**Hand-over after the visit: autonomous mobile robot with a roller deck**

The customer runs parts warehouses and wants robots that carry stacked totes between conveyor stations, now pushed by hand. Its own fitters repair the machines. We would build 300 a year.

**Load**
- Three lidded totes, 534 × 424 mm at a pitch of 333 mm, move as one load with the long side across. The rollers carry 51 kg, everything included.
- The base carries 100 kg, top module included, also on 5% slopes.
- Station conveyors are 457 mm above the floor and take flat-bottomed loads up to 650 mm wide. Handing over takes at most 8 s each way.

**Driving**
- 1.5 m/s, braking to rest within 1.4 m on level floor, dusty or clean.
- Turns on the spot in a 1.7 m aisle and passes 1.1 m gates.
- Floors are uneven by up to 15 mm under the machine.
- 10 hours on a charge, half of it driving.
- At most 140 kg with empty totes.

**Must fit**
- Their other top modules stand on four M10 threads, 620 × 410 mm apart, 354 mm above the floor.
- Their 24 V, 25 A docks touch the front's centreline at 90 mm (negative) and 141 mm (positive).

**People and place**
- Dry halls, 5 to 40 °C, IP20, ISO 3691-4.
- An emergency stop on each side, 1.0 to 1.4 m up. The structure there bears a 150 N sideways shove.
- Wheels, battery and fuses are changed on site with hand tools.

We have a general machine works with welding, machining, sheet metal and assembly, and regular suppliers for castings, forgings, mouldings, formed plastics, profiles, springs, electronics and coatings.

The designer's answer:

## What the numbers ask for

The base carries 100 kg and the rollers 51 kg, so deck, guard and controls may weigh 49 kg. With a 69 kg base the machine grosses 169 kg.

- Starting up a 5% slope: 83 N for the slope, 85 N for 0.5 m/s², about 33 N rolling (2%). Together 201 N.
- Stopping at 1 m/s²: 169 N over 1.5² / 2 = 1.13 m.
- From the module mounts at 354 mm to the conveyor at 457 mm there are 103 mm for a whole roller deck.

## Main choices

| Question | Chosen | Rejected, and why |
|---|---|---|
| Where to drive | Two wheels near the middle, four corner casters | Drive axle at the rear casters: the farthest corner swings at 950 mm, a 1.9 m circle |
| Holding the drive wheels down | Sprung trailing arms | Rigid axles: a wheel over a 15 mm dip hangs free |
| Driving the rollers | One motorised roller, eleven round belts | Twelve motorised rollers: about 14 kg more, taken from the goods |
| Chassis | Welded 3 mm sheet | 6 mm sheet: 0.82 m² of plate, tub and walls gains 19 kg, giving 146 kg |
| Guard | Slotted aluminium posts | 25 × 25 × 2 steel tube: 2 kg more, and no slots for fittings and cables |

## Load straight into the casters

Four square posts carry the M10 mounts. They stand within 8 mm of the caster swivels in plan, so the payload hardly bends the main plate. Walls between the posts take side loads. The battery lies low in a central tub. For 60 Ah it needs 84 cells of 5 Ah, which take up 304 × 142 × 65 mm of its 320 × 170 × 112 mm case.

## Grip without lifting the casters

Each arm pivots 167 mm ahead of its wheel. A 600 N spring, 70 mm from the pivot, gives 600 × 70 / 167 = 251 N at the tyre, or about 296 N with the drive's weight. Together the two wheels bear 592 N, less than half of the empty machine's 1,246 N, so on a level floor the springs cannot lift it off its casters.

Forward braking takes 68/167 of its force off the trailing arms. At friction 0.4 this leaves 592 × 0.4 / (1 + 0.407 × 0.4) = 204 N, against the 169 N needed. The wheels move 20 mm each way, ending on rubber.

| Drive item, per wheel | Needs | Has |
|---|---|---|
| Torque on the slope | 201 × 0.0625 / 2 = 6.3 N m | 7 rated, 20 peak |
| Parking brake, as force | 41 N | 0.35 × 15 / 0.0625 = 84 N |
| Outer bearing, with 155 N side force | (296 × 109.5 + 155 × 62.5) / 60 = 702 N | A 6005, several kN |
| Arm, bent by 155 N side force | 155 × 154.5 / 427 = 56 MPa, or 72 with the wheel's twist | 235 MPa yield; fatigue at the boss's weld has to be worked out |

The motors could lift the loaded nose in reverse, so the controller limits reversing to 0.3 m/s and 0.5 m/s².

## A deck in 103 mm

The mounts are narrower than the deck, so a 25 mm high welded adapter frame spreads them to two channels. Twelve 48.3 mm rollers at 80 mm pitch keep at least five under the load while it is aboard. Ribbed totes ride badly on rollers, so they stand on a flat tray, 611 mm wide, with 4 mm a side between the guides.

Moving 51 kg takes about 20 N of rolling (4%) and 26 N for 0.5 m/s². The roller gives 1.4 / 0.02415 = 58 N.

A sprung bolt rises 12 mm above the rollers and bars the way out; power is needed only while it is drawn. Three eyes under the tray, less than a tray's length apart, follow it onto two buffers.

## Seeing people, and stopping for them

Two 270° safety scanners sit at opposite corners, in bulges of the hood. A safety PLC picks their fields by speed and direction. The longest reaches 2.5 m of the scanners' 3 m, which on a level floor leaves (2.5 − 1.13) / 1.5 = 0.91 s for reaction time and safety allowances. Wheels and rollers are interlocked: the wheels get torque only with the bolt out and the deck's mouth clear.

## Materials and processes at 300 a year

| Pieces | Material | Process, and what it asks |
|---|---|---|
| Main plate, tub, walls, brackets | S235, mostly 3 mm | Laser, fold, weld, powder coat; tabs locate the chassis |
| Swing arms, lugs | S235, 8 and 6 mm | Laser; pivots reamed after welding |
| Guard posts' foot plates | S355, 8 mm | Laser, zinc-plate |
| Hubs, rims, spring guides | C45, 6061-T6, 11SMnPb30 | Turning |
| Tyres | TPU | Moulded round a rib on the rim |
| Hood, skirts, end covers | ABS | Vacuum forming; 2 to 8° draft, routed openings |
| Corner caps, camera seats, sonar holders | PA12 | Powder printing; wedges and clips without tools |
| Channels, cross ties | Galvanised DX51D, 4 and 3 mm | Laser, fold |
| Adapter, guides, posts, rails | 6063-T6 | Sawn or bent, drilled, adapter welded, anodised |
| Idler tubes, axles | S235, 6061-T6 | Sawn from stock |
| Control box | 5052-H32, 2 mm | Laser, fold |
| Charging pads, their block | Copper, acetal | Milling |
| Tray | HDPE, 20 mm | Routing |

Gearmotors, casters, motorised roller, solenoid, battery, scanners, cameras, computer, switchgear, stops and tablet are bought complete.

## Cables

The battery feeds a disconnect switch, a 40 A breaker and fused ways, in 10 mm² for 33 A. Motor leads leave near the arm's pivot, where they move least. Three plugs join the deck to the base. Stop cables run in the posts' slots. The dry hall lets the underside stay open for air.

## Building and repairing it

1. Weld, ream and coat the chassis; hang the drives.
2. Fit electrics, scanners, battery and looms, then the nose, casters, covers and hood.
3. Square the deck on a bench, and bolt on adapter and deck.
4. Add guard, stops, control box and tablet; wire, calibrate and test.

A wheel comes off its hub by five M5 screws once the skirt is off. To lift the top module, pull three plugs and undo four M10 bolts with a ring spanner under the rollers.

## Check against the brief

| Target | Verdict |
|---|---|
| 51 kg on rollers, 100 kg on base | To be tested: the deck may weigh 49 kg at most. With steel idler axles it would come to 49 to 50 kg; aluminium ones save 11 × 0.34 = 3.7 kg, which leaves about 46 kg. This is an estimate, so the first one must be weighed |
| Totes, conveyors | Met: rollers at 457 mm, tray 611 mm wide |
| Hand-over in 8 s | To be tested: 1.6 s out; 5.2 s in, creeping at 0.1 m/s from the middle eye; ramps extra |
| 1.5 m/s, 5% slope | Slope met: 6.3 of 7 N m. Speed: 3,450 / 15 = 230 rpm gives 1.51 m/s, to be tested on a low battery |
| Braking in 1.4 m | Met by calculation: 1.13 m. Down a dusty 5% slope it grows to 1.5² / 2 × 169 / (204 − 83) = 1.57 m. A 2 m field would leave (2 − 1.57) / 1.5 = 0.29 s to react; the longest one reaches 2.5 m, which leaves (2.5 − 1.57) / 1.5 = 0.62 s |
| 1.7 m aisle, 1.1 m gate | Met: 1.48 m and 0.97 m, over tablet and stop button |
| 15 mm unevenness | Met for the drive wheels: 20 mm of travel, and a wheel 15 mm down still bears 248 N. The four casters are unsprung, so one may hang free and the machine may rock. This stays open: sprung casters, or a pair on a rocker, have to be worked out |
| 10 h | To be tested: 84 W of electronics and half of 84 W for driving, 17 W of it to hold the brakes open, would empty a 40 Ah battery, 960 Wh, in 7.6 h at best. The one of 60 Ah, about 4 kg heavier, gives 1,440 / 126 = 11.4 h at best. Losses may use up the 1.4 h to spare, so a full 10 h run must be tested. Aged to 80% it gives 9.1 h, a miss: it needs more cells or earlier replacement, and the customer must say which |
| 140 kg | To be tested on the scales: 127 kg by estimate |
| M10 mounts, dock contacts | Met: 620 × 410 mm at 354 mm; contacts at 90 and 141 mm. From 379 mm up the deck stands out over the contacts, so the customer must be asked whether any dock is that high |
| Stops on both sides | Met: 1,212 and 1,273 mm up |
| 150 N shove | To be tested: 150 N would bring a plate of S235 under the post's foot close to its yield. That plate is S355, which yields at 355 / 235 = 1.5 times the stress and weighs no more. Without gussets the post sways about 30 mm. Its M6 foot screw has to be worked out first: alone it would bear 150 × 809 / 12.5 = 9.7 kN |
| 5 to 40 °C | Met for the tray: 2.9 mm a side remain at 40 °C. Electronics to be tested |
| IP20, ISO 3691-4 | To be tested, IP20 also with a finger from below; performance levels and stability have to be worked out before |
| Repair with hand tools | Met for the wheels, with the machine jacked up; casters unscrew with a thin 36 mm spanner. Missed for battery and fuses: they lie under the hood, so the 46 kg deck comes off first, which takes a hoist. The battery must slide out of the tub's rear end, and the fuses must move there too, behind the rear cover; room and leads have to be worked out |

## Open points

The model that follows doesn't have these changes yet.

- Holding up release: the way to battery and fuses, which alters the welded chassis, and casters that follow the floor.

design.py (build123d, millimetres) builds the pieces and their assembly, and ends with product, the parts list, where each made piece names the folder of its shop programs. Its other words: bodies: what moves as one, the first standing still; joins: how the copies of a body hold; joints: a tree, each at 0 in the pose drawn; stops: copies that meet at the end of a range; couples: gears, screws, belts and cables; rolls: how it runs on the floor; springs: their two ends; order: each copy with the way it comes from, and how far; show: about six seconds of the product at work; along: threaded on before the wire is fixed; carries: the load of its use; yearly: how many are made in a year; spec: the ratings, loads, sizes and flows of such a product; drives: what moves each axis; tools: tool points with their payload; harnesses: wires and cables with their ends, holds and runs, cut to length. Part 1 of 5:

FILE: design.py
"""X is forward, Y left, Z up."""
import math
from functools import cache

from build123d import *


# ---- Hood
WALL = 3  # formed ABS
HOOD_X, HOOD_Y, HOOD_CORNER = 427, 271, 50
HOOD_BOTTOM, HOOD_SHOULDER, HOOD_TOP = 213, 315, 352
HOOD_DRAFT, HOOD_EDGE = 2, 8
CROWN_X, CROWN_Y, CROWN_CORNER, CROWN_DRAFT, CROWN_COVE, CROWN_EDGE = 388, 234, 16, 8, 26, 7
BULGE_X, BULGE_Y, BULGE_R = 389, 232, 60
BULGE_FROM_X, BULGE_FROM_Y = 151, -5
MOUNT_X, MOUNT_Y, MOUNT_Z, MOUNT_OPENING = 310, 205, 354, 32
CONNECTOR_OPENINGS = [(142, 175.5, 60, 30), (278.5, 152.5, 37, 60)]  # centre, length, width
EAR_PITCH, EAR_Z, EAR_SPAN, EAR_HIGH = 78, 278, 19, 28  # slots for the upper ultrasonic sensors
TRIM = 10  # the forming tools run on past the trim line

# ---- Skirts, end covers and lights
CLEARANCE, BAND_BOTTOM, COVER_TOP, BAND_TOP = 50, 142, 176, 182  # the lights lie on the covers and end level with the caps
COVER_DEPTH, COVER_DRAFT, COVER_EDGE, COVER_CHIN = 30, 3, 8, 20
END_X, CAP_R, CAP_EDGE = 422, 50, 10
CAP_CLIP, CAP_BARB, CAP_PLAY = (24, 5, 3), (5, 3.4, 0.8), 0.2  # clip: wide, leaf, jaw; barb: root, tip, high
CAP_X, CAP_Y = END_X - CAP_R, HOOD_Y - CAP_R
SKIRT = (-339, CAP_X - 1, 177, 75)  # from, to, half width of the apron, arch radius
END_COVER = (1 - CAP_Y, 180, 116, 52)
CAMERA, CAMERA_Y, CAMERA_Z, CAMERA_LEAN, CAMERA_SCREWS = (25, 90, 25), 62, 112, 15, 45
CAMERA_TOE = 27  # each looks across the nose, so that two fields of 58 degrees make one of 112
CAMERA_GAP, CAMERA_BED, CAMERA_EDGE = 1, 3, 6  # gap to the cover, bed under its screws, radius round its back
CAMERA_FOOT, CAMERA_FOOT_OUT, CAMERA_KEEL, CAMERA_FOOT_SCREWS = (39, 56, 10), 4.5, (-2, 9), [(-10, 22), (-10, -22)]
POCKET_SPAN, POCKET_WIDE, POCKET_DEEP, POCKET_SLOPE = 68, 22, 10, CAMERA_TOE + COVER_DRAFT
LENS_SLOTS, LENS_WIDE = [(20, 44), (-25, 32)], 14  # centre along the camera, length
PAD_Z, PAD_WINDOW, PAD = (90, 141), (34, 26), (32, 24, 13)
PAD_BLOCK, PAD_SEAT, PAD_THREAD, PAD_SLEEVE = (42, 86, 29), 2, 8.4, (8, 1)  # sleeve: outside, wall
COVER_BLOCK = (30, 12, 48)  # wide, high, deep
COVER_SCREW_IN, SKIRT_SCREW_X, END_SCREW_Y = 12, (-240, -130, 240), (-146, 146)  # driven from below, clear of wheels and sonars
DIFFUSER_WIDE, DIFFUSER_HIGH, DIFFUSER_WALL, DIFFUSER_FOOT = 21, 5, 1.8, 8
SIDE_LIGHT, END_LIGHT = 685, 376
LIGHT_LEAD, BOND_LINE = 100, 0.8
LIGHT_SOCKETS = {"Side light": sum(SKIRT[:2]) / 2 - LIGHT_LEAD, "End light": sum(END_COVER[:2]) / 2}  # along each tape, before its grommet

# ---- Running gear
WHEEL_D, WHEEL_WIDE, TREAD_EDGE, RIM_D = 125, 32, 5, 101
AXLE_X, AXLE_Z, TRACK = -37, WHEEL_D / 2, 445
CASTER_X, CASTER_Y, TRAIL, CASTER_TOP = (303, -307), 203, 38, AXLE_Z + 94
WHEEL_BOLTS, WHEEL_PCD, RIM_WEB, RIM_SEAT = 5, 36, 5, 3.5  # the web's inner face lies RIM_SEAT outboard of the tread's middle
RIM_DISH, RIM_DISH_DEEP, RIM_WELL = 76, 3, 54
TREAD_WALL = 6.5  # the tread is moulded round a knurled rib of the rim
FORK_LEAN, FORK_RIBS, FORK_RIB = 50, (22, 29), (3, 28, 1)  # ribs across each leg: their places from the axle, and their size
HUB_D, HUB_LONG, HUB_PILOT, HUB_PILOT_LONG = 50, 30, 24, 4
SHAFT_D, JOURNAL_D, KEY, KEYWAY_TOP = 17, 25, 5, 10.8  # DIN 6885 key 5 x 5
END_WASHER, HUB_THREAD, PILOT_PLAY, PIN_PLAY = (22, 3), 13, 0.04, 0.04
GEAR_Y, GEAR_HALF, GEAR_PILOT, GEAR_SCREWS, GEAR_RATIO = 143, 42, 55, 56, 15
MOTOR_OFFSET, MOTOR_FROM, MOTOR_D, MOTOR_LONG, BRAKE_LONG = 28, 42, 76, 105, 32
PIVOT_X, PIVOT_Z, PIN_D, BUSH_D, BOSS_D, BOSS_LONG = 130, 68, 12, 14, 25, 56  # as low as the skirts allow
ARM_Y, ARM_T, ARM_PAD, ARM_BEAM, SWING = GEAR_Y + GEAR_HALF, 8, 78, 40, 6.9  # 20 mm each way at the wheel
LUG_T, LUG_WIDE, LUG_EYE, LUG_GAP = 6, 120, 13, 1.4  # the wide root spreads the wheel's knocks over the main plate
LUG_NECK, LUG_TOE, LUG_MARGIN = 45, 8, 30  # the neck clears the motor as the arm rises; margin: plate beyond each toe
LUG_Y = (ARM_Y - LUG_GAP - LUG_T / 2, ARM_Y + BOSS_LONG + LUG_GAP + LUG_T / 2)
PIN_GRIP, PIN_HEAD, PIN_GROOVE, PIN_TAIL = BOSS_LONG + 2 * (LUG_GAP + LUG_T) + 0.6, (18, 3), (9, 1.15), 3.5
SPRING_X, SPRING_Y, SPRING_D, SPRING_WIRE, SPRING_COILS = 60, 224, 32, 4.5, 11
SPRING_FITTED, SPRING_FREE = 90, 123  # 600 N here, 250 N at the wheel, 300 N with the drive's own weight
GUIDE_D, GUIDE_HEAD, REBOUND_T, SPRING_TRAVEL, SLEEVE_D = 12, (24, 4), 6, 9.5, 20
BUMP_PAD, BUMP_PAD_T = (22, 80), 15  # rubber of 60 Shore A over each axle, which the gearbox meets at full bump
RUBBER_BORE, PRESS = GUIDE_D - 0.4, 0.06  # PRESS: oversize of bushes in reamed bores
RIB, PLUG_RIB, BEARING_RIB = 0.4, 0.6, 0.9  # oversize of the ribs on plastic caps, rail plugs and roller bearings

# ---- Chassis, all of it behind the covers
SHEET, THIN, THICK = 3, 2, 4
EDGE_BREAK = 0.3  # on the cut edges that a hand meets, here and on the deck
CLINCH = {3: (4.2, 6.3, 1.5), 4: (5.4, 7.9, 2), 5: (6.4, 8.7, 2)}  # self-clinching nuts: hole, body, height
SEAT_D, SEAT_T, SEAT_PILOT, SEAT_LONG = 55, 10, 22, 12.5
UNDER = CASTER_TOP + SEAT_T
FLOOR = UNDER + SHEET
PLATE_X, PLATE_Y, PLATE_CORNER, PLATE_CUT = 388, 238, 17, 50
TUB_Y, TUB_BACK, TUB_FRONT = 95, -385, 376
TUB_HOLE, TUB_HOLES = 5.5, [(-350, 0), (260, 0)]  # tooling holes in the tub's floor
WALL_X, WALL_Y, WALL_TOP = 319, 211, 280
TAB, TAB_PLAY, SIDE_TABS, END_TABS, TUB_TABS = 20, 0.4, (-200, 200), (-70, 70), (-280, 270)
POST, POST_WALL, PLUG_FLANGE, PLUG_SPIGOT = 30, 2, 44, 12
POST_TOP = HOOD_TOP - WALL - SHEET
SPRING_SEAT_Z = UNDER - SPRING_FITTED
GUIDE_LONG = SPRING_FITTED + ARM_T + SPRING_TRAVEL + REBOUND_T
BAR_Y, BAR_WIDE, CROSS_BAR_X, TIE_MOUNT_HIGH = 100, 16, (134, -214), 5  # lacing bars for the looms
LARGE_GROMMET, SMALL_GROMMET, GROMMET_Z, SERVICE_GROMMET = 40, 16, 184, 160
FLOOR_HOLES = [(122, GEAR_Y), (122, -GEAR_Y), (293, 35), (293, -35)]
BATTERY, BATTERY_X, BATTERY_PLAY, BATTERY_CHEEK, MAT_T = (320, 170, 112), -40, 1, 30, 1.5
HANDLE_WELL, HANDLE = (80, 110, 38), (20, 12)  # over the battery's centre of mass
STRAP_X, STRAP, STRAP_SCREWS, STRAP_PAD_T = -110, (40, 224), 208, 4  # the foam pad is squeezed to 3
SCAN_X, SCAN_Y, SCAN_Z = BULGE_X, BULGE_Y, 192  # in the middle of the hood's bulge; the scan plane lies 10 over lights and caps
SCANNER_R, SCANNER_BACK, SCANNER_LOW, SCANNER_HIGH = 51, 54, SCAN_Z - 36, 152  # S300: 102 x 105 x 152
SCANNER_SCREWS, FOOT_U, FOOT_V, GUARD_R, GUARD_Z = [(0, 276), (0, 232)], -72, (-7, -25), 48, 148
LEVELLING_SLOT = 7.5  # 1.6 degrees each way about the upper screw
SCANNER_PLUGS = {"system": ("M12 8", 12, (-SCANNER_BACK, -18, 296)), "data": ("M8 4", 8, (-SCANNER_BACK, -40, 296))}  # plug, thread, mouth
NOSE_X, NOSE_LOW, NOSE_HIGH, NOSE_SCREWS = 382, 56, 162, [(345, 75), (345, 140)]
NOSE_PLAY = 0.5  # a side, where the sensor plate's flanges slide over the tub
NOSE_Y = TUB_Y + NOSE_PLAY + SHEET
CAMERA_WINDOW, CAMERA_WINDOW_OUT = (24, 58), 8  # for the keel of a camera's seat, and for its plug
SONAR, SONAR_SCREWS, SONAR_AT, SONAR_TURN, HOLDER_SCREWS = (66, 24, 8), 56, (372, 108, 89), 60, (367, 28)
SHELF_X, SHELF_Z, SHELF_HALF, SHELF_SCREWS, SPEAKER_X, SPEAKER_SCREWS = 400, 252, 76, (100, 238), 360, 42
SOCKET_Z, SOCKET_PITCH, PANEL_HOLE, BRACKET_SCREWS = 345, 30, 16.3, [(150, 262), (260, 262)]
BUTTON_AT, RELEASE_AT = (-360, 207, 198), (-375, 160, 198)  # both stay inside the edges of the scanners' fields
CHARGE_OUT, CHARGE_Z, CHARGE_TAB = 6, 153, 26  # the charging socket hangs under the plate, behind the rear corner cap
CHARGE_TIE, CHARGE_HOLE = (-352, 165), (-300, 112)
DISCONNECT_X, DISCONNECT_NECK = -262, (22, 11)  # its knob points down, behind the right rear wheel arch
DIN_Y, DIN_HIGH, TERMINAL_HIGH = 158, 7.5, 62  # EN 60715 rail 35 x 7.5
POWER_RAIL, SAFETY_RAIL = (-86, 314), (-200, 204)  # centre, length
PLC_HIGH, COMPUTER = 108, (120, 112, 54)
FUSES, FUSE_PITCH, FUSE_BLOCK_HIGH = (5, 2, 30, 15, 30), 13, 66  # amps of ways 2 to 6: standby, brake release, drives, main relay, chargers
PLC_MODULES = ("CPU with EFI", "Ethernet", "8 in 4 out", "8 in 4 out", "8 in 4 out", "two-axis speed monitor")
DIN_WIDE = {"End clamp": 6, "Breaker": 18, "Distribution block": 6 * FUSE_PITCH + 4, "Charge diode": 36, "Power relay": 36, "Deck relay": 18, "Contactor": 45,
            "Converter": 32, "Safety PLC": 22.5 * len(PLC_MODULES), "Brake relay": 18}
DIN_ROWS = [(-1, -243, ["Breaker"]),  # side, start, and the units that stand side by side between two end clamps
            (-1, -209, ["Distribution block", "Charge diode", "Power relay", "Deck relay", "Contactor", "Contactor"]),
            (1, -298.5, ["Converter", "Safety PLC", "Brake relay"])]
CONTROLLER_AT, CONTROLLER_SCREWS = (220, -135), (100, 128)
PC_AT, PC_SCREWS, ROUTER_AT, ROUTER_SCREWS = (0, 152), (132, 80), (222, 158), (126, 30)
BOARD_LIFT, BOARD_T, BOARD_MARGIN, BOARD_CORNER = 10, 1.6, 5, 3
INTERFACE_AT, INTERFACE = (203, 15), (120, 100)
POWER_BOARD_AT, POWER_BOARD, POWER_PLUG, PLUG_PEGS = (-268, 0), (90, 140), (-22, -42), [(-5.2, -6), (10.9, -6)]
FLOOR_TIES = [(95, -110, 90), (131, 30, 90), (-78, 91, 0), (-207, 50, 90), (62, 91, 0), (280, 0, 0)]  # x, y, way of the loom

# ---- Roller deck
ADAPTER_X, ADAPTER, ADAPTER_WALL, ADAPTER_FLAT = 355, (50, 25), 3, (30, 15)
DECK_Z = MOUNT_Z + ADAPTER[1]
CHANNEL_BACK, CHANNEL_FRONT, CHANNEL_Y, CHANNEL_HIGH, CHANNEL_FLANGE = -476, 498, 305, 85, 36
CHANNEL_T = 4  # sized by a shove on a guard post
FLANGE_PITCH, FLANGE_SLOTS, FLANGE_SLOT, FLANGE_SLOT_Y = 76, 12, (16, 9), 329  # the slots end two thicknesses from the bend
DECK_BOLT_X, DECK_BOLT_Y, GUIDE_SCREW_X, CRUSH_SLEEVE = 4.5 * FLANGE_PITCH, 327, FLANGE_PITCH / 2, (12, 1.5)  # sleeve: outside, wall
CRUSH_PLAY = 0.3  # the sleeves slide in from the tubes' ends
CRUSH_LONG = ADAPTER[1] - 2 * ADAPTER_WALL - CRUSH_PLAY
SHOE_SCREW_X, SHOE_T, SHOE_END = [DECK_BOLT_X + k * FLANGE_PITCH for k in (-1, 0, 1)], 8, 20  # under the top flange at each post
TIE_X, TIE_WIDE, TIE_LOW, TIE_HIGH, TIE_SCREWS, TIE_SCREW_Z = 343, 104, 381, 421, 84, 413
TIE_OPENING, TIE_NOTCH_Y = (56, 130), 200  # the notches leave the four mount bolts free
TIE_LOOM, TIE_LOOM_SLOTS = (20, 112), 20  # where a loom crosses, and the pitch of its tie's two slots
ROLLERS, ROLLER_PITCH, FIRST_ROLLER, ROLLER_Z, DRIVEN = 12, 80, 462, 433, 5
ROLLER_D, ROLLER_WALL, ROLLER_HALF, HEAD_LONG, CAP_LIP, CARTRIDGE = 48.3, 1.5, 298, 32, 2, 16
TUBE_LONG, COLLAR_END = 2 * ROLLER_HALF - HEAD_LONG - CAP_LIP, CHANNEL_Y - 0.6
HEX, AXLE_HALF, AXLE_PIN, AXLE_SPRING = 11, 313, (3, 18), (17, 1.6, 30, 44)  # spring: outside, wire, fitted, free; 31 N
AXLE_LEAD, ROLLER_STUD = (9, 2), (12, 1, 12)  # lead-in: tip, length; the drive roller's threaded end: size, pitch, length
AXLE_PINS = (CAP_LIP + CARTRIDGE + AXLE_SPRING[2] + AXLE_PIN[0] / 2 - ROLLER_HALF, ROLLER_HALF - HEAD_LONG - CARTRIDGE - AXLE_PIN[0] / 2)
BELT_D, BELT_PITCH_D, GROOVES = 5, 42, (276, 289)
PROFILE, SLOT, SLOT_LIP, SLOT_ROOM, SLOT_DEEP, PROFILE_BORE = 25, 6.4, 2, 14, 8, 5
GUIDE_Y, GUIDE_BACK, GUIDE_Z = 322, -517, DECK_Z + CHANNEL_HIGH + PROFILE / 2
POST_X, POST_Y, POST_END = (354, -396), GUIDE_Y + PROFILE, 1310
ANGLE, ANGLE_T, ANGLE_WIDE, ANGLE_HOLE = 25, 3, 22, PROFILE / 2
RAIL_D, RAIL_WALL, RAIL_LOW, RAIL_PITCH = 25, 1.5, 704, 284
RAIL_BACK, RAIL_KNEE, RAIL_FLARE, RAIL_TIP, RAIL_BEND, CROSS_HALF = -505, 406, 28, 111, 100, 356
RAIL_CORE = (RAIL_D - 2 * RAIL_WALL - 0.3, 18)  # fills a cross rail's end under its screw
RAIL_ACCESS, RAIL_SEAT = 10, 2.35  # the screw heads lie inside the side rails, clear of the load
RAIL_Z = [RAIL_LOW + k * RAIL_PITCH for k in range(3)]
STOP_Z, STOP_BOX, STOP_LID, STOP_TONGUE, STOP_SCREWS, STOP_LID_SCREWS = (1273, 1212), (80, 76, 30), 6, 78, 56, (66, 62)
STOP_PLATE_SCREWS, STOP_TRAVEL = (-48, -66), 4
STOP_BLOCK = (30, 30, 22)  # the switch's contact block
SLOT_CLIPS, CLIP_PITCH, CLIP_DROP, CLIP_DEEP, CLIP_BARB = 5, 135, 155, 3.5, 0.4  # they keep each stop's cable in its post's outer slot
TABLET, TABLET_AT, TABLET_TILT, BALL_Z, BALL_SCREWS = (240, 170, 7.5), (POST_X[0], -498, 1270), 15, 1262, 48
BOX, BOX_Z, BOX_T, BOX_LIP, UPRIGHT_Y, UPRIGHT_LONG = (118, 250, 200), 605, 2, 20, 95, 236
BOX_SCREWS, LID_SCREWS, GLANDS, GLAND_PITCH, GLAND_OUT = 160, (180, 176), 7, 30, 45
MORE_GLANDS = [(75, 19), (45, 72), (75, 72), (105, 72)]  # for the robot's safety lead and the tray eyes
RESET_AT = (74, 55)  # on the control box's lid
CARD, CARD_AT, CARD_SCREWS, STRIP, STRIP_AT, STRIP_SCREWS = (110, 60, 40), (-48, 35), 132, (64, 60, 56), (74, 35), 80  # in the control box
EYE_X, EYE_HIGH, EYE_WIDE, EYE_SCREWS, EYE_FOOT = 476, 42, 12, 20, 22
# Three eyes look up between the rollers, less than a tray's length apart: at the front, at the bolt and before the buffers
TRAY_EYE_X, TRAY_EYE_Y = [FIRST_ROLLER - gap * ROLLER_PITCH for gap in (0.5, DRIVEN - 0.5, 9.5)], -80
WEB_TIES = [(pitch * k - 440, z) for count, pitch, z in ((6, 146, 402), (4, 130, 445))
            for k in reversed(range(count))]  # tie mounts on the left channel
ADAPTER_TIES = [170 - 130 * k for k in range(4)]  # tie mounts on both adapter bars
LOCK_X, LOCK_Z = FIRST_ROLLER - (DRIVEN - 0.5) * ROLLER_PITCH, MOUNT_Z + ADAPTER_FLAT[1]  # a bolt between two rollers bars the tray's way out
LOCK_BOLT, LOCK_HIGH, LOCK_STROKE = 12, 85, 15  # 3 under the rollers' tops, or 12 over them
LOCK_BAR_WIDE, LOCK_OFFSET, LOCK_SCREWS, LOCK_PLAY = 50, 19, [(0, -25), (0, 25)], 10  # play: from the tray at home to the bolt
BUFFER_Y, BUFFER, BUFFER_STUD = 55, (25, 15), 12  # two rubber buffers stop the tray at deck level

# ---- Load
TOTE, TOTE_RIB, TOTE_AT, TOTES, TRAY_T = (424, 534, 333), 16, (-89, -22), 3, 20
TRAY, TRAY_CORNER, TRAY_REBATE = (TOTE[0] + 6, 2 * GUIDE_Y - PROFILE - 8), 15, (6, 8)  # it runs between the guides with 4 a side, 2.9 at 40 C
TRAY_LEAD, TRAY_TAPER = 25, 15  # both ends narrow by 25 a side at 15 degrees, and lead it in between the guides
TRAY_POCKET, POCKET_PLAY = 5, 2  # locates the lowest tote
TRAY_Z = ROLLER_Z + ROLLER_D / 2
TRAY_HOME = LOCK_X - LOCK_BOLT / 2 - LOCK_PLAY - TRAY[0] / 2  # the tray's middle when it lies against the buffers, where it travels

X, Y, Z = Vector(1, 0, 0), Vector(0, 1, 0), Vector(0, 0, 1)
CUT = Mode.SUBTRACT

# ---- Sockets of the bought units: plug, mouth, way out, row, in the unit's coordinates
SOCKET_ROOM = {"RJ45": (14, 13.5, 3), "USB-A": (13, 6, 12), "USB-C": (9, 3.5, 7), "barrel": (6, 6, 10), "SB50": (36, 16.5, 3), "MR60": (19.5, 8.5, 8),
               "Micro-Fit 2x1": (7.4, 4.4, 6), "Micro-Fit 2x4": (13.4, 7.4, 6), "JST XH 3": (10.3, 6.2, 5), "JST ZH 3": (6.5, 3.9, 3), "ferrule": (5, 5, 0.5),
               **{f"pluggable 5.08 {n}": (5 * n + 1, 15.5, 8) for n in (2, 3)},
               **{f"pluggable 3.81 {n}": (4 * n + 1, 11.5, 6) for n in range(2, 13)}}


def terminal(x, side, by="ferrule"):
    return by, (x, side * 34, TERMINAL_HIGH), Z, X


PORTS = {
    "Battery": {"out": ("SB50", (-125, -45, BATTERY[2]), Z, Y), "bms": ("JST XH 3", (-140, 45, BATTERY[2]), Z, Y)},
    "Disconnect switch": {"in": terminal(0, 1), "out": terminal(0, -1)},
    "Breaker": {"in": terminal(0, -1), "out": terminal(0, 1)},
    "Distribution block": {f"{pole}{k + 1}": terminal(FUSE_PITCH * (k - 2.5), side) for pole, side in (("plus", 1), ("minus", -1)) for k in range(6)},
    "Charge diode": {"out": terminal(5, 1), "dock": terminal(9, -1), "cable": terminal(-9, -1), "status": ("pluggable 3.81 2", (0, 45, 30), Y, X)},
    "Power relay": {"in": terminal(-6, 1), "coil": terminal(10, 1, "pluggable 3.81 2"), "out": terminal(-9, -1)},
    "Deck relay": {"power": terminal(0, -1, "pluggable 5.08 3"), "control": ("pluggable 3.81 5", (0, 33.5, TERMINAL_HIGH), Z, Y)},
    "Contactor": {"L1": terminal(-14, -1), "T1": terminal(-14, 1), "coil": ("pluggable 3.81 4", (14, 34, TERMINAL_HIGH), Z, Y)},
    "Converter": {"in": terminal(-9, -1, "pluggable 5.08 2"), "out": terminal(6.5, -1, "pluggable 3.81 4")},
    "Safety PLC": {**{name: terminal(x, side, f"pluggable 3.81 {pins}") for name, x, side, pins in
                      (("supply", -56, -1, 2), ("relays", -10, -1, 8), ("drive", 24, -1, 5), ("deck", 50, -1, 5),
                       ("rear", -39, 1, 6), ("stop", 0, 1, 12), ("front", 39, 1, 6))},
                   **{name: (f"pluggable 3.81 {pins}", (x, y, PLC_HIGH), Z, Y) for name, x, y, pins in
                      (("service", -34, 0, 4), ("speed1", -14, 5, 6), ("speed2", 6, 5, 6), ("brakes", 34, -12, 4))},
                   "net": ("RJ45", (32, 12, PLC_HIGH), Z, Y)},
    "Brake relay": {"control": ("pluggable 3.81 4", (0, -12, 70), Z, Y), "release": ("pluggable 3.81 2", (0, -45, 30), -Y, X),
                    "brake1": terminal(0, 1, "pluggable 3.81 2"), "brake2": ("pluggable 3.81 2", (0, 14, 70), Z, X)},
    "Motor controller": {"plus": ("ferrule", (-15, 60, 25), Z, X), "minus": ("ferrule", (0, 60, 25), Z, X), "can": ("JST XH 3", (25, 60, 25), Z, X),
                         "logic": ("pluggable 3.81 5", (-48, 44, 25), Z, Y),
                         **{f"{name}{k + 1}": (by, (70 * k + x, -38, 25), Z, Y) for k in range(2)
                            for name, by, x in (("motor", "MR60", -55), ("encoder", "Micro-Fit 2x4", -25))}},
    "Computer": {"supply": ("barrel", (-COMPUTER[0] / 2, -22, 30), -X, Y), "net": ("RJ45", (-COMPUTER[0] / 2, 0, 30), -X, Y),
                 **{f"usb{k}": ("USB-A", (COMPUTER[0] / 2, y, z), X, Z) for k, (y, z) in enumerate(((-35, 43), (-47, 43), (-47, 22)), 1)},
                 **{f"scan{k}": ("USB-A", (x, -22, COMPUTER[2]), Z, Y) for k, x in ((1, 20), (2, -20))}},
    "Router": {"supply": ("barrel", (0, -30, 30), Z, X), **{f"net{k + 1}": ("RJ45", (24 * k - 30, 12 * k, 30), Z, X) for k in range(3)}},
    "Camera": {"usb": ("USB-C", (0, 0, 0), -Z, Y)},
    "Sonar": {"io": ("JST ZH 3", (0, 0, 0), -Z, X)},
    **{tape: {"in": ("JST ZH 3", (-6, DIFFUSER_HIGH / 2, z), -X, Z)} for tape, z in LIGHT_SOCKETS.items()},
    "Drive card": {**{name: (by, (x, -30, 30), -Y, X) for name, by, x in
                      (("eye", "pluggable 3.81 3", -44), ("supply", "pluggable 5.08 3", -27), ("io", "pluggable 3.81 7", -2), ("roller", "pluggable 3.81 9", 32))},
                   "link": ("pluggable 3.81 8", (30, 0, CARD[2]), Z, Y)},
    "Terminal strip": {**{name: (f"pluggable 3.81 {pins}", (x, -30, z), -Y, X) for name, pins, x, z in
                          (("robot", 12, -2, 13), ("front", 4, -21, 30), ("lock", 5, 0, 30), ("rear", 4, 21, 30),
                           ("clear", 3, -20, 47), ("middle", 3, 0, 47), ("home", 3, 20, 47))},
                       "link": ("pluggable 3.81 8", (-20, 0, STRIP[2]), Z, Y), "reset": ("pluggable 3.81 4", (14, -16, STRIP[2]), Z, X)},
}


# ---- Features that many pieces share
def sin(degrees):
    return math.sin(math.radians(degrees))


def cos(degrees):
    return math.cos(math.radians(degrees))


def tan(degrees):
    return math.tan(math.radians(degrees))


def on(at, z=Z, x=None):
    """A place at a point, with its Z and X along the given ways."""
    return Plane(at, x if x is not None else Y if abs(Vector(z).X) > 0.99 else Z.cross(z) if abs(Vector(z).X) > 0.01 else X, z).location


def grid(pitch, about=(0, 0)):
    return [(about[0] + a * pitch[0] / 2, about[1] + b * pitch[1] / 2) for a in (1, -1) for b in (1, -1)]


def board_screws(size, about=(0, 0)):
    return grid([v - 2 * BOARD_MARGIN for v in size], about)


def block(x0, x1, y0, y1, z0, z1, mode=Mode.ADD):
    with Locations(((x0 + x1) / 2, (y0 + y1) / 2, (z0 + z1) / 2)):
        Box(abs(x1 - x0), abs(y1 - y0), abs(z1 - z0), mode=mode)


def rods(d, start, end, points=((0, 0),), plane=Plane.XY, mode=Mode.ADD):
    """Cylinders square to a plane, from start to end along its normal."""
    with Locations(*[plane.location * Pos(*p, (start + end) / 2) for p in points]):
        Cylinder(d / 2, abs(end - start), mode=mode)


def holes(d, start, end, points=((0, 0),), plane=Plane.XY):
    rods(d, start, end, points, plane, CUT)


def slab(size, radius, start, end, points=((0, 0),), plane=Plane.XY, mode=Mode.ADD):
    """Rounded rectangles, or slots, extruded from start to end along a plane's normal."""
    with BuildSketch(plane.offset(start)) as outline:
        with Locations(*points):
            SlotOverall(max(size), min(size), 90 * (size[1] > size[0])) if 2 * radius >= min(size) else RectangleRounded(*size, radius)
    extrude(outline.sketch, end - start, dir=plane.z_dir, mode=mode)


def prism(corners, start, end, plane=Plane.XY, radius=0, mode=Mode.ADD):
    with BuildSketch(plane.offset(start)) as outline:
        Polygon(*corners, align=None)
        if radius:
            fillet(outline.vertices(), radius)
    extrude(outline.sketch, end - start, dir=plane.z_dir, mode=mode)


def hexagon(flats, start, end, points=((0, 0),), plane=Plane.XY, mode=Mode.ADD):
    with BuildSketch(plane.offset(start)) as outline:
        with Locations(*points):
            RegularPolygon(flats / 2, 6, major_radius=False)
    extrude(outline.sketch, end - start, dir=plane.z_dir, mode=mode)


def turned(*profile):
    """Revolves (diameter, z) corners about Z."""
    with BuildSketch(Plane.XZ) as half:
        Polygon(*[(d / 2, z) for d, z in profile], align=None)
    revolve(half.sketch, Axis.Z)


def barbs(bore, over, *places):
    """Profile corners of saw-tooth ribs that go into a bore along -Z; over is twice the bore's scatter."""
    return [corner for z in places for corner in ((bore, z - 1.5), (bore + over, z), (bore, z))]


def folded(line, t, start, end, plane):
    """Sheet of thickness t to the left of a line of corners, bent to an inside radius of t."""
    points = [Vector(*p) for p in line]
    ways = [(b - a).normalized() for a, b in zip(points, points[1:])]
    pairs = list(zip([ways[0], *ways], [*ways, ways[-1]]))
    other = [p + Z.cross(a + b) * t / (1 + a.dot(b)) for p, (a, b) in zip(points, pairs)]
    with BuildSketch(plane.offset(start)) as section:
        Polygon(*points, *reversed(other), align=None)
        for near, far, (a, b) in list(zip(points, other, pairs))[1:-1]:
            for corner, outside in ((near, a.cross(b).Z > 0), (far, a.cross(b).Z < 0)):
                fillet(section.vertices().sort_by_distance(corner)[0], 2 * t if outside else t)
    extrude(section.sketch, end - start, dir=plane.z_dir)


def level(part, z):
    return ShapeList(e for e in part.edges() if all(abs((e @ t).Z - z) < 0.01 for t in (0, 0.3, 1)))


def creases(part):
    sides = {}
    for face in part.faces():
        for edge in face.edges().filter_by(lambda e: e.length > 0.01):
            sides.setdefault(edge, []).append(face.normal_at(edge @ 0.5))
    return [edge for edge, normals in sides.items() if normals[0].dot(normals[-1]) < 0.99]


def sockets(unit):
    for by, at, out, row in PORTS[unit].values():
        with Locations(on(at, out, row)):
            Box(*SOCKET_ROOM[by], align=(Align.CENTER, Align.CENTER, Align.MAX), mode=CUT)


SIDE = Plane.XZ  # its normal is -Y
SCANNERS = [Rot(Z=turn) * Pos(SCAN_X, SCAN_Y) * Rot(Z=45) for turn in (0, 180)]


# ---- Covers
def hood_plan(inset):
    """The hood's outline: two plain corners, and two that swell over the scanners."""
    side_r = ((BULGE_X - BULGE_FROM_X) ** 2 + (HOOD_Y - BULGE_Y) ** 2 - BULGE_R ** 2) / (2 * (BULGE_R - HOOD_Y + BULGE_Y))
    end_r = ((BULGE_Y - BULGE_FROM_Y) ** 2 + (HOOD_X - BULGE_X) ** 2 - BULGE_R ** 2) / (2 * (BULGE_R - HOOD_X + BULGE_X))
    eye, x, y, r = Vector(BULGE_X, BULGE_Y), HOOD_X - inset, HOOD_Y - inset, HOOD_CORNER - inset
    a, b = (eye + (c - eye).normalized() * (BULGE_R - inset) for c in (Vector(HOOD_X + end_r, BULGE_FROM_Y), Vector(BULGE_FROM_X, HOOD_Y + side_r)))
    with BuildSketch() as plan:
        with BuildLine():
            for s in (1, -1):
                RadiusArc((s * (x - r), -s * y), (s * x, s * (r - y)), -r)
                Line((s * x, s * (r - y)), (s * x, s * BULGE_FROM_Y))
                RadiusArc((s * x, s * BULGE_FROM_Y), a * s, end_r + inset)
                RadiusArc(a * s, b * s, inset - BULGE_R)
                RadiusArc(b * s, (s * BULGE_FROM_X, s * y), side_r + inset)
                Line((s * BULGE_FROM_X, s * y), (s * (r - x), s * y))
        make_face()
    return plan.sketch


@cache
def hood_form(inset=0, below=0):
    """The hood as a solid; with inset, the room inside it."""
    foot, shoulder, top = HOOD_BOTTOM - below, HOOD_SHOULDER - inset, HOOD_TOP - inset
    step = inset * (1 / cos(CROWN_DRAFT) - tan(CROWN_DRAFT))
    with BuildPart() as p:
        extrude(Pos(Z=foot) * hood_plan(inset - below * tan(HOOD_DRAFT)), shoulder - foot, dir=Z)
        draft(p.faces().filter_by(lambda f: abs(f.normal_at().Z) < 0.1), Plane.XY.offset(foot), HOOD_DRAFT)
        fillet(level(p, shoulder), HOOD_EDGE - inset)
        with BuildSketch(Plane.XY.offset(shoulder)):
            RectangleRounded(2 * (CROWN_X - step), 2 * (CROWN_Y - step), CROWN_CORNER - step)
        extrude(amount=top - shoulder, taper=CROWN_DRAFT)
        fillet([e for e in level(p, shoulder) if abs(e.center().X) < CROWN_X + 1 and abs(e.center().Y) < CROWN_Y + 1], CROWN_COVE + inset)
        fillet(level(p, top), CROWN_EDGE - inset)
    return p.part


def ear_slots():
    with BuildSketch(Plane.YZ.offset(HOOD_X + TRIM)) as slots:
        with Locations((-EAR_PITCH / 2, EAR_Z), (EAR_PITCH / 2, EAR_Z)):
            SlotCenterToCenter(EAR_SPAN, EAR_HIGH)
    return slots.sketch


def make_hood():
    with BuildPart() as p:
        add(hood_form())
        add(hood_form(WALL, TRIM), mode=CUT)
        with BuildSketch(Plane.XY.offset(HOOD_TOP)):
            with GridLocations(2 * MOUNT_X, 2 * MOUNT_Y, 2, 2):
                RectangleRounded(MOUNT_OPENING, MOUNT_OPENING, 3)
            for x, y, long, wide in CONNECTOR_OPENINGS:
                with Locations((x, y)):
                    RectangleRounded(long, wide, 3)
        extrude(amount=-2 * WALL, mode=CUT)
        extrude(ear_slots(), -3 * TRIM, mode=CUT)
    return p.part


@cache
def cover_form(outline, inset=0, below=0):
    """A skirt or end cover as a solid: X along it, Y up from the floor, Z outward from its trimmed edge."""
    left, right, half, arch = outline
    i = inset - below * tan(COVER_DRAFT)
    low, band, top = CLEARANCE + i, BAND_BOTTOM + i, COVER_TOP - i
    with BuildPart() as p:
        with BuildSketch(Plane.XY.offset(-below)) as s:
            Polygon((left + i, top), (left + i, band), (i - half, band), (i - half, low), (half - i, low), (half - i, band), (right - i, band),
                    (right - i, top), align=None)
            fillet([v for v in s.vertices() if abs(v.Y - band) < 0.01 and abs(v.X) < half + 5], arch + i)
        extrude(amount=COVER_DEPTH - inset + below, dir=Z)
        draft(p.faces().filter_by(lambda f: abs(f.normal_at().Z) < 0.1), Plane.XY.offset(-below), COVER_DRAFT)
        fillet(level(p, COVER_DEPTH - inset).sort_by(Axis.Y)[0], COVER_CHIN - inset)
        fillet([e for e in creases(p.part) if e.center().Z > 0.1 - below], COVER_EDGE - inset)
    return p.part


def make_skirt():
    with BuildPart() as p:
        add(cover_form(SKIRT))
        add(cover_form(SKIRT, WALL, TRIM), mode=CUT)
    return p.part


def make_rear_cover():
    with BuildPart() as p:
        add(cover_form(END_COVER))
        add(cover_form(END_COVER, WALL, TRIM), mode=CUT)
    return p.part


CAMERA_SEATS = [Pos(s * CAMERA_Y, CAMERA_Z) * Rot(Z=90 - s * (90 + CAMERA_LEAN)) for s in (1, -1)]  # X points away from the nose's middle
POCKET_FLOOR = Pos(Z=COVER_DEPTH - POCKET_DEEP) * Rot(Y=-CAMERA_TOE)
CAMERA_BACK = Pos(Z=END_X - COVER_DEPTH - NOSE_X) * POCKET_FLOOR * Pos(Z=-WALL - CAMERA_GAP - CAMERA[2])  # from its seat on the sensor plate
CAMERA_THREADS = [(0, s * CAMERA_SCREWS / 2) for s in (1, -1)]


@cache
def front_form(inset=0, below=0):
    """The end cover with a sunk pocket before each camera; the pocket's floor is square to the camera's axis."""
    floors = [Plane(seat * POCKET_FLOOR).offset(-inset) for seat in CAMERA_SEATS]
    with BuildPart() as p:
        add(cover_form(END_COVER, inset, below))
        for floor in floors:
            with BuildSketch(floor):
                SlotCenterToCenter(POCKET_SPAN, POCKET_WIDE + 2 * inset * tan(45 - POCKET_SLOPE / 2), 90)
            extrude(amount=COVER_DEPTH, taper=-POCKET_SLOPE, mode=CUT)
            fillet(p.faces().sort_by_distance(floor.origin)[0].edges(), WALL - 1 + inset)
        fillet([e for e in creases(p.part) if e.center().Z > POCKET_DEEP], WALL + 1 - inset)
    return p.part


def front_windows():
    with BuildSketch(Plane.XY.offset(COVER_DEPTH)) as windows:
        with Locations(*[(0, z) for z in PAD_Z]):
            RectangleRounded(*PAD_WINDOW, 3)
        for along, long in LENS_SLOTS:
            with Locations(*[seat * Pos(0, s * along) for seat, s in zip(CAMERA_SEATS, (1, -1))]):
                SlotOverall(long, LENS_WIDE, 90)
    return windows.sketch


def make_front_cover():
    with BuildPart() as p:
        add(front_form())
        add(front_form(WALL, TRIM), mode=CUT)
        extrude(front_windows(), -COVER_DEPTH, mode=CUT)
    return p.part


def make_corner_cap():
    """It clips over the main plate's corner and pulls off by hand; the rear one covers the charging socket."""
    (wide, leaf, jaw), (barb, tip, catch), diagonal, root = CAP_CLIP, CAP_BARB, Plane.XY.rotated((0, 0, 45)), CAP_R - WALL
    with BuildPart() as p:
        slab((root - 8, wide), 1, UNDER - CAP_PLAY - jaw, FLOOR, [(root / 2 + 4, 0)], diagonal)  # jaw
        slab((2 * PLATE_Y, 2 * PLATE_X), PLATE_CORNER, UNDER - CAP_PLAY, FLOOR, [(CAP_PLAY - CAP_Y, CAP_PLAY - CAP_X)], mode=CUT)
        slab((root + 6, wide), 1, FLOOR, FLOOR + leaf, [(root / 2 - 3, 0)], diagonal)  # leaf
        turned((0, FLOOR), (barb, FLOOR), (tip, FLOOR - catch), (0, FLOOR - catch))
        with BuildSketch(Plane.XZ):
            with Locations((0, (BAND_BOTTOM + BAND_TOP) / 2)):
                RectangleRounded(2 * CAP_R, BAND_TOP - BAND_BOTTOM, CAP_EDGE)
                RectangleRounded(2 * root, BAND_TOP - BAND_BOTTOM - 2 * WALL, CAP_EDGE - WALL, mode=CUT)
            split(bisect_by=Plane.YZ.offset(CAP_R - COVER_DEPTH))
        revolve(axis=Axis.Z, revolution_arc=90)
    return p.part


def make_cover_block():
    """Bonded inside a cover; its origin is where its screw enters the main plate."""
    wide, high, deep = COVER_BLOCK
    reach = COVER_SCREW_IN + COVER_DEPTH - WALL
    with BuildPart() as p:
        block(-wide / 2, wide / 2, -reach, deep - reach, -high, 0)
        holes(6.5, -high, 0)
    return p.part


def diffuser_section():
    with BuildSketch() as s:
        with Locations((0, DIFFUSER_HIGH / 2)):
            Rectangle(DIFFUSER_WIDE, DIFFUSER_HIGH, align=(Align.MIN, Align.CENTER))
        fillet(s.vertices().group_by(Axis.X)[-1].sort_by(Axis.Y)[-1], DIFFUSER_HIGH - 1)
        Rectangle(DIFFUSER_WIDE - DIFFUSER_FOOT, DIFFUSER_HIGH - DIFFUSER_WALL, align=Align.MIN, mode=CUT)
    return s.sketch


def make_side_diffuser(long=SIDE_LIGHT):
    with BuildPart() as p:
        extrude(diffuser_section(), long / 2, both=True)
    return p.part


def make_end_diffuser():
    return make_side_diffuser(END_LIGHT)


def make_foam_tape(long):
    with BuildPart() as p:
        block(0, DIFFUSER_WIDE, -BOND_LINE, 0, -long / 2, long / 2)
    return p.part


def make_light_tape(unit, long):
    """Its socket lets the cover come off with the tape on it."""
    socket = LIGHT_SOCKETS[unit]
    with BuildPart() as p:
        block(1, 11, 0, 0.6, 5 - long / 2, long / 2 - 5)
        block(-1, 1, 0, 0.6, socket - 4.5, socket + 4.5)
        block(-6, -1, 0, DIFFUSER_HIGH, socket - 4.5, socket + 4.5)
        sockets(unit)
        with Locations(*[(6, 1.4, 33 * k + 20 - long / 2) for k in range(int(long - 10) // 33)]):
            Box(5, 1.6, 5)
    return p.part


# ---- Chassis
def rail_screws(rail):
    centre, long = rail
    return [centre - long / 2 + 12, centre + long / 2 - 12]


def plate_threads():
    """The threads of the main plate, by size: M3 is tapped, the others are clinch nuts."""
    return {3: board_screws(INTERFACE, INTERFACE_AT) + board_screws(POWER_BOARD, POWER_BOARD_AT),
            4: grid(CONTROLLER_SCREWS, CONTROLLER_AT) + grid(PC_SCREWS, PC_AT) + grid(ROUTER_SCREWS, ROUTER_AT),
            5: [(STRAP_X, s * STRAP_SCREWS / 2) for s in (1, -1)] + [(x, -DIN_Y) for x in rail_screws(POWER_RAIL)] + [(x, DIN_Y)
                    for x in rail_screws(SAFETY_RAIL)]}


def make_main_plate():
    def plan(places):
        return [(at.position.X, at.position.Y) for at in places]

    with BuildPart() as p:
        with BuildSketch():
            RectangleRounded(2 * PLATE_X, 2 * PLATE_Y, PLATE_CORNER)
            with Locations((PIVOT_X, 0)):
                RectangleRounded(LUG_WIDE + 2 * LUG_MARGIN, 2 * LUG_Y[1] + 24, 8)
            with Locations(*[at * Pos(-PLATE_CUT, 0) for at in SCANNERS]):
                Rectangle(100, 200, align=(Align.MIN, Align.CENTER), mode=CUT)
            with Locations((BATTERY_X, 0)):
                RectangleRounded(BATTERY[0] + 2 * BATTERY_PLAY, BATTERY[1] + 2 * BATTERY_PLAY, 6, mode=CUT)
            with Locations(*[(x, s * y) for s in (1, -1) for tabs, y in ((SIDE_TABS, WALL_Y + SHEET / 2), (TUB_TABS, TUB_Y - SHEET / 2)) for x in tabs]):
                Rectangle(TAB + TAB_PLAY, SHEET + TAB_PLAY, mode=CUT)
            with Locations(*[(s * (WALL_X + SHEET / 2), y) for s in (1, -1) for y in END_TABS]):
                Rectangle(SHEET + TAB_PLAY, TAB + TAB_PLAY, mode=CUT)
            with Locations(*plan(PLACES["Pivot lug"])):
                Rectangle(TAB + TAB_PLAY, LUG_T + TAB_PLAY, mode=CUT)
        extrude(amount=SHEET)
        holes(LARGE_GROMMET, 0, SHEET, FLOOR_HOLES)
        holes(SEAT_PILOT + 0.3, 0, SHEET, SWIVELS)
        holes(DISCONNECT_NECK[0] + 0.4, 0, SHEET, [(DISCONNECT_X, -DIN_Y)])
        holes(8.4, 0, SHEET, plan(PLACES["Spring guide"]))
        holes(SMALL_GROMMET, 0, SHEET, [CHARGE_HOLE])
        holes(5.5, 0, SHEET, plan(CAPS + PLACES["Foot screw"]))
        holes(CLINCH[5][0], 0, SHEET, plan(BLOCKS))
        for size, points in plate_threads().items():
            holes(size if size == 3 else CLINCH[size][0], 0, SHEET, points)
    return p.part


def make_battery_tub():
    with BuildPart() as p:
        folded([(-TUB_Y, UNDER), (-TUB_Y, CLEARANCE), (TUB_Y, CLEARANCE), (TUB_Y, UNDER)], SHEET, TUB_BACK, TUB_FRONT, Plane.YZ)
        with Locations(*[(x, s * (TUB_Y - SHEET / 2), UNDER) for x in TUB_TABS for s in (1, -1)]):
            Box(TAB, SHEET, 2 * (SHEET - TAB_PLAY))
        slab((110, 50), 25, -TUB_Y, TUB_Y, [(x, 112) for x in (-120, 40)], SIDE, CUT)  # air for the battery
        slab((19, 22), 4, -TUB_Y, TUB_Y, [(310, 73)], SIDE, CUT)  # vents the nose
        slab((40, 42), 6, -TUB_Y, TUB_Y, [(TUB_FRONT + 4, SONAR_AT[2])], SIDE, CUT)  # clears the sonar holders' screws
        holes(CLINCH[5][0], -TUB_Y, TUB_Y, NOSE_SCREWS, SIDE)
        with Locations(*[on((*at, CLEARANCE), -Z) for at in TUB_HOLES]):
            CounterSinkHole(TUB_HOLE / 2, TUB_HOLE / 2 + EDGE_BREAK, 2 * SHEET, counter_sink_angle=90)
    return p.part


def chassis_wall(half, tabs, grommets, threads):
    with BuildPart() as p:
        block(-half, half, FLOOR, WALL_TOP, 0, SHEET)
        for x in tabs:
            block(x - TAB / 2, x + TAB / 2, UNDER + TAB_PLAY, FLOOR, 0, SHEET)
        holes(SMALL_GROMMET, 0, SHEET, [(x, GROMMET_Z) for x in grommets])
        holes(CLINCH[5][0], 0, SHEET, threads)
        slab((12, 4), 2, 0, SHEET, [(x, WALL_TOP - 7) for x in range(-160, 161, 40)], mode=CUT)  # for cable ties
    return p.part


SIDE_WALL_THREADS = [(-x, z) for x, z in BRACKET_SCREWS]
END_WALL_THREADS = [(s * SHELF_SCREWS[0] / 2, SHELF_SCREWS[1]) for s in (1, -1)]


def make_side_wall():
    return chassis_wall(MOUNT_X - POST / 2, SIDE_TABS, [LIGHT_LEAD], SIDE_WALL_THREADS)


def make_end_wall():
    return chassis_wall(MOUNT_Y - POST / 2, END_TABS, [0, -SERVICE_GROMMET], END_WALL_THREADS)


def make_load_post():
    with BuildPart() as p:
        slab((POST, POST), 2 * POST_WALL, 0, POST_TOP - FLOOR)
        slab((POST - 2 * POST_WALL,) * 2, POST_WALL, 0, POST_TOP - FLOOR, mode=CUT)
    return p.part


def make_post_plug():
    """The top module's M10 x 1.5 mount; the hood lies on its flange."""
    with BuildPart() as p:
        slab((POST - 2 * POST_WALL - 0.4,) * 2, 3, -PLUG_SPIGOT, 0)
        slab((PLUG_FLANGE, PLUG_FLANGE - 8), 4, 0, SHEET)
        slab((POST, POST), 3, SHEET, MOUNT_Z - POST_TOP)
        holes(10, -PLUG_SPIGOT, MOUNT_Z - POST_TOP)
    return p.part


def make_disc(outside, long):
    with BuildPart() as p:
        rods(outside, 0, long)
    return p.part


def make_ring(outside, bore, long, start=0):
    with BuildPart() as p:
        rods(outside, start, start + long)
        holes(bore, start, start + long)
    return p.part


def make_caster_seat():
    with BuildPart() as p:
        turned((12, 0), (SEAT_D, 0), (SEAT_D, SEAT_T), (SEAT_PILOT, SEAT_T), (SEAT_PILOT, SEAT_LONG - 0.5), (SEAT_PILOT - 1, SEAT_LONG), (12, SEAT_LONG))
    return p.part


def make_pivot_lug():
    drop = UNDER - PIVOT_Z
    flank = [(LUG_EYE, -LUG_EYE), (LUG_EYE, LUG_NECK), (LUG_WIDE / 2, drop - LUG_TOE), (LUG_WIDE / 2, drop)]
    with BuildPart() as p:
        with BuildSketch() as s:
            Polygon(*flank, *[(-x, y) for x, y in reversed(flank)], align=None)
            fillet(s.vertices().sort_by(Axis.Y)[:4], 12)
            with Locations((0, drop)):
                Rectangle(TAB, 2 * (SHEET - TAB_PLAY))
            Circle(PIN_D / 2, mode=CUT)
        extrude(amount=LUG_T / 2, both=True)
    return p.part


def make_lacing_bar(half=WALL_X + SHEET):
    with BuildPart() as p:
        block(-half, half, -BAR_WIDE / 2, BAR_WIDE / 2, 0, SHEET)
    return p.part


def make_cross_bar():
    return make_lacing_bar(BAR_Y + BAR_WIDE / 2)


def make_battery_stop():
    """Guides one end of the battery on three sides, from the tub's floor up to the plate."""
    half = BATTERY[1] / 2 + BATTERY_PLAY
    with BuildPart() as p:
        folded([(-BATTERY_CHEEK, half), (0, half), (0, -half), (-BATTERY_CHEEK, -half)], THIN, 0, UNDER - CLEARANCE - SHEET - TAB_PLAY, Plane.XY)
    return p.part


def make_service_panel():
    """Carries the power button, on the slant, and the brake release."""
    (bx, by, bz), (cx, cy, cz) = BUTTON_AT, RELEASE_AT
    with BuildPart() as p:
        folded([(bx + 17, by + 17), (cx, by + cx - bx), (cx, cy - 18)], THIN, FLOOR, HOOD_BOTTOM + 2, Plane.XY)
        holes(PANEL_HOLE, -THIN, 0, plane=Plane(BUTTON_AT, z_dir=Y - X))
        holes(PANEL_HOLE, -THIN, 0, plane=Plane(RELEASE_AT, z_dir=-X))
    return p.part

def make_socket_tab():
    """Hangs under the plate's corner; drawn about the charging socket."""
    half = CHARGE_TAB / 2
    with BuildPart() as p:
        block(-half, half, 0, UNDER - CHARGE_Z, -THIN, 0)
        rods(CHARGE_TAB, -THIN, 0)
        holes(PANEL_HOLE, -THIN, 0)
    return p.part


def make_battery_strap():
    with BuildPart() as p:
        slab(STRAP, 6, 0, SHEET)
        holes(5.5, 0, SHEET, [(0, s * STRAP_SCREWS / 2) for s in (1, -1)])
    return p.part


def make_battery_mat():
    with BuildPart() as p:
        slab(BATTERY[:2], 6, 0, MAT_T)
    return p.part


def make_strap_pad():
    with BuildPart() as p:
        slab((STRAP[0], BATTERY[1] - 20), 4, -STRAP_PAD_T, 0)
    return p.part


def make_scanner_bracket():
    """Drawn about the scanner's axis, with X pointing out of the corner."""
    back, (pivot, setting) = -SCANNER_BACK, SCANNER_SCREWS
    middle = (pivot[1] + setting[1]) / 2
    with BuildPart() as p:
        folded([(FOOT_U - 10, FLOOR), (back, FLOOR), (back, middle)], THICK, -2, 42, SIDE)
        slab((66, 64), 5, back - THICK, back, [(-9, middle)], Plane.YZ)
        holes(5.5, back - THICK, back, [pivot], Plane.YZ)
        slab((LEVELLING_SLOT, 5.5), 3, back - THICK, back, [setting], Plane.YZ, CUT)  # levels the scan plane; a key has 32 of room behind both screws
        holes(5.5, FLOOR, FLOOR + THICK, [(FOOT_U, v) for v in FOOT_V])
    return p.part


def make_scanner_guard():
    web = -SCANNER_BACK - SHEET
    with BuildPart() as p:
        folded([(FOOT_U - 10, UNDER - SHEET), (web, UNDER - SHEET), (web, GUARD_Z), (0, GUARD_Z)], SHEET, -2, 34, SIDE)
        rods(2 * GUARD_R, GUARD_Z, GUARD_Z + SHEET)
        holes(CLINCH[5][0], UNDER - SHEET, UNDER, [(FOOT_U, v) for v in FOOT_V])
    return p.part


PAD_MIDDLE = sum(PAD_Z) / 2
PAD_BLOCK_SCREWS = [(s * 13, 0) for s in (1, -1)]


def make_sensor_plate():
    """Closes the tub's front and carries the cameras, the charging pads and the lower sonars."""
    with BuildPart() as p:
        folded([(NOSE_X - 52, -NOSE_Y), (NOSE_X, -NOSE_Y), (NOSE_X, NOSE_Y), (NOSE_X - 52, NOSE_Y)], SHEET, NOSE_LOW, NOSE_HIGH, Plane.XY)
        front = dict(start=NOSE_X - SHEET, end=NOSE_X, plane=Plane.YZ)
        for seat in CAMERA_SEATS:
            holes(3.4, -SHEET, 0, CAMERA_FOOT_SCREWS, Plane(NOSE * seat))
            slab(CAMERA_WINDOW, 3, -SHEET, 0, [(CAMERA_WINDOW_OUT, 0)], Plane(NOSE * seat), CUT)
        slab((44, 24), 8, points=[(-10, z) for z in PAD_Z], mode=CUT, **front)
        holes(4.5, points=[(y, PAD_MIDDLE) for y, _ in PAD_BLOCK_SCREWS], **front)
        holes(5.5, -NOSE_Y, NOSE_Y, NOSE_SCREWS, SIDE)
        slab((8, 12), 4, -NOSE_Y, NOSE_Y, [(HOLDER_SCREWS[0] - 1, SONAR_AT[2])], SIDE, CUT)  # for the sonars' leads
        holes(3.4, -NOSE_Y, NOSE_Y, [(HOLDER_SCREWS[0], SONAR_AT[2] + s * HOLDER_SCREWS[1] / 2) for s in (1, -1)], SIDE)
    return p.part


def make_camera_seat():
    """A wedge that toes the camera in; z = 0 lies on the sensor plate, and its keel dips into the plate's window."""
    back = Plane(CAMERA_BACK)
    with BuildPart() as p:
        slab(CAMERA_FOOT[:2], 3, 0, CAMERA_FOOT[2], [(CAMERA_FOOT_OUT, 0)])
        block(*CAMERA_KEEL, -CAMERA_FOOT[1] / 2, CAMERA_FOOT[1] / 2, -SHEET, 0)
        slab((2 * CAMERA[0] + 0.6, 2 * CAMERA[2]), CAMERA_EDGE, -CAMERA[1], CAMERA[1], [(CAMERA[0] / 2, CAMERA[2])], Plane(CAMERA_BACK * Rot(X=90)), CUT)
        slab((9, 16), 3, -CAMERA_FOOT[2], 0, plane=back, mode=CUT)  # for the plug
        holes(3.4, -CAMERA_BED, 0, CAMERA_THREADS, back)
        holes(6.5, -CAMERA_FOOT[2], -CAMERA_BED, CAMERA_THREADS, back)
        holes(2.3, 0, 8, CAMERA_FOOT_SCREWS)
    return p.part


def make_pad_block():
    wide, high, deep = PAD_BLOCK
    seats = [(0, z - PAD_MIDDLE) for z in PAD_Z]
    with BuildPart() as p:
        slab((wide, high), 4, 0, deep)
        slab((PAD[0] + 0.2, PAD[1] + 0.2), 3.5, deep - PAD_SEAT, deep, seats, mode=CUT)
        holes(PAD_SLEEVE[0] + 0.2, 0, deep, seats)
        holes(4, 0, deep, PAD_BLOCK_SCREWS)
    return p.part


def make_pad_sleeve():
    """Carries the charging current and the screw's force through the acetal."""
    outside, wall = PAD_SLEEVE
    return make_ring(outside, outside - 2 * wall, PAD_BLOCK[2] - PAD_SEAT)


def make_charging_pad():
    with BuildPart() as p:
        slab(PAD[:2], 3.5, 0, PAD[2])
        holes(5, 0, PAD_THREAD)
        holes(4.2, 0, PAD_THREAD + 1.8)
    return p.part


def make_sonar_holder():
    """A wedge that turns the sonar forward; its origin is the middle of the face under the sonar."""
    along = Vector(-sin(SONAR_TURN), cos(SONAR_TURN)) * SONAR[1] / 2
    base = NOSE_Y - SONAR_AT[1]
    with BuildPart() as p:
        prism([(along.X, base), (-along.X, base), -along, along], -SONAR[0] / 2, SONAR[0] / 2, radius=1)
        holes(13, -12, -base, [(HOLDER_SCREWS[0] + 2 - SONAR_AT[0], 0)], SIDE)  # for the lead
        holes(2.3, -9, 0, [(s * SONAR_SCREWS / 2, 0) for s in (1, -1)], Plane((0, 0, 0), Z, (cos(SONAR_TURN), sin(SONAR_TURN), 0)))
        holes(2.3, -base - 8, -base, [(HOLDER_SCREWS[0] - SONAR_AT[0], s * HOLDER_SCREWS[1] / 2) for s in (1, -1)], SIDE)
    return p.part


SHELF_SONAR_THREADS = [(a * EAR_PITCH / 2 + b * SONAR_SCREWS / 2, EAR_Z) for a in (1, -1) for b in (1, -1)]
SPEAKER_THREADS = grid((SPEAKER_SCREWS,) * 2, (SPEAKER_X, 0))


def make_sonar_shelf():
    wall = WALL_X + SHEET
    with BuildPart() as p:
        folded([(wall + THIN, SHELF_Z - 24), (wall + THIN, SHELF_Z), (SHELF_X, SHELF_Z), (SHELF_X, EAR_Z + 14)], THIN, -SHELF_HALF, SHELF_HALF, SIDE)
        holes(5.5, wall, wall + THIN, END_WALL_THREADS, Plane.YZ)
        holes(CLINCH[3][0], SHELF_X - THIN, SHELF_X, SHELF_SONAR_THREADS, Plane.YZ)
        holes(16, SHELF_X - THIN, SHELF_X, [(s * EAR_PITCH / 2, EAR_Z) for s in (1, -1)], Plane.YZ)
        holes(44, SHELF_Z, SHELF_Z + THIN, [(SPEAKER_X, 0)])
        holes(CLINCH[3][0], SHELF_Z, SHELF_Z + THIN, SPEAKER_THREADS)
    return p.part
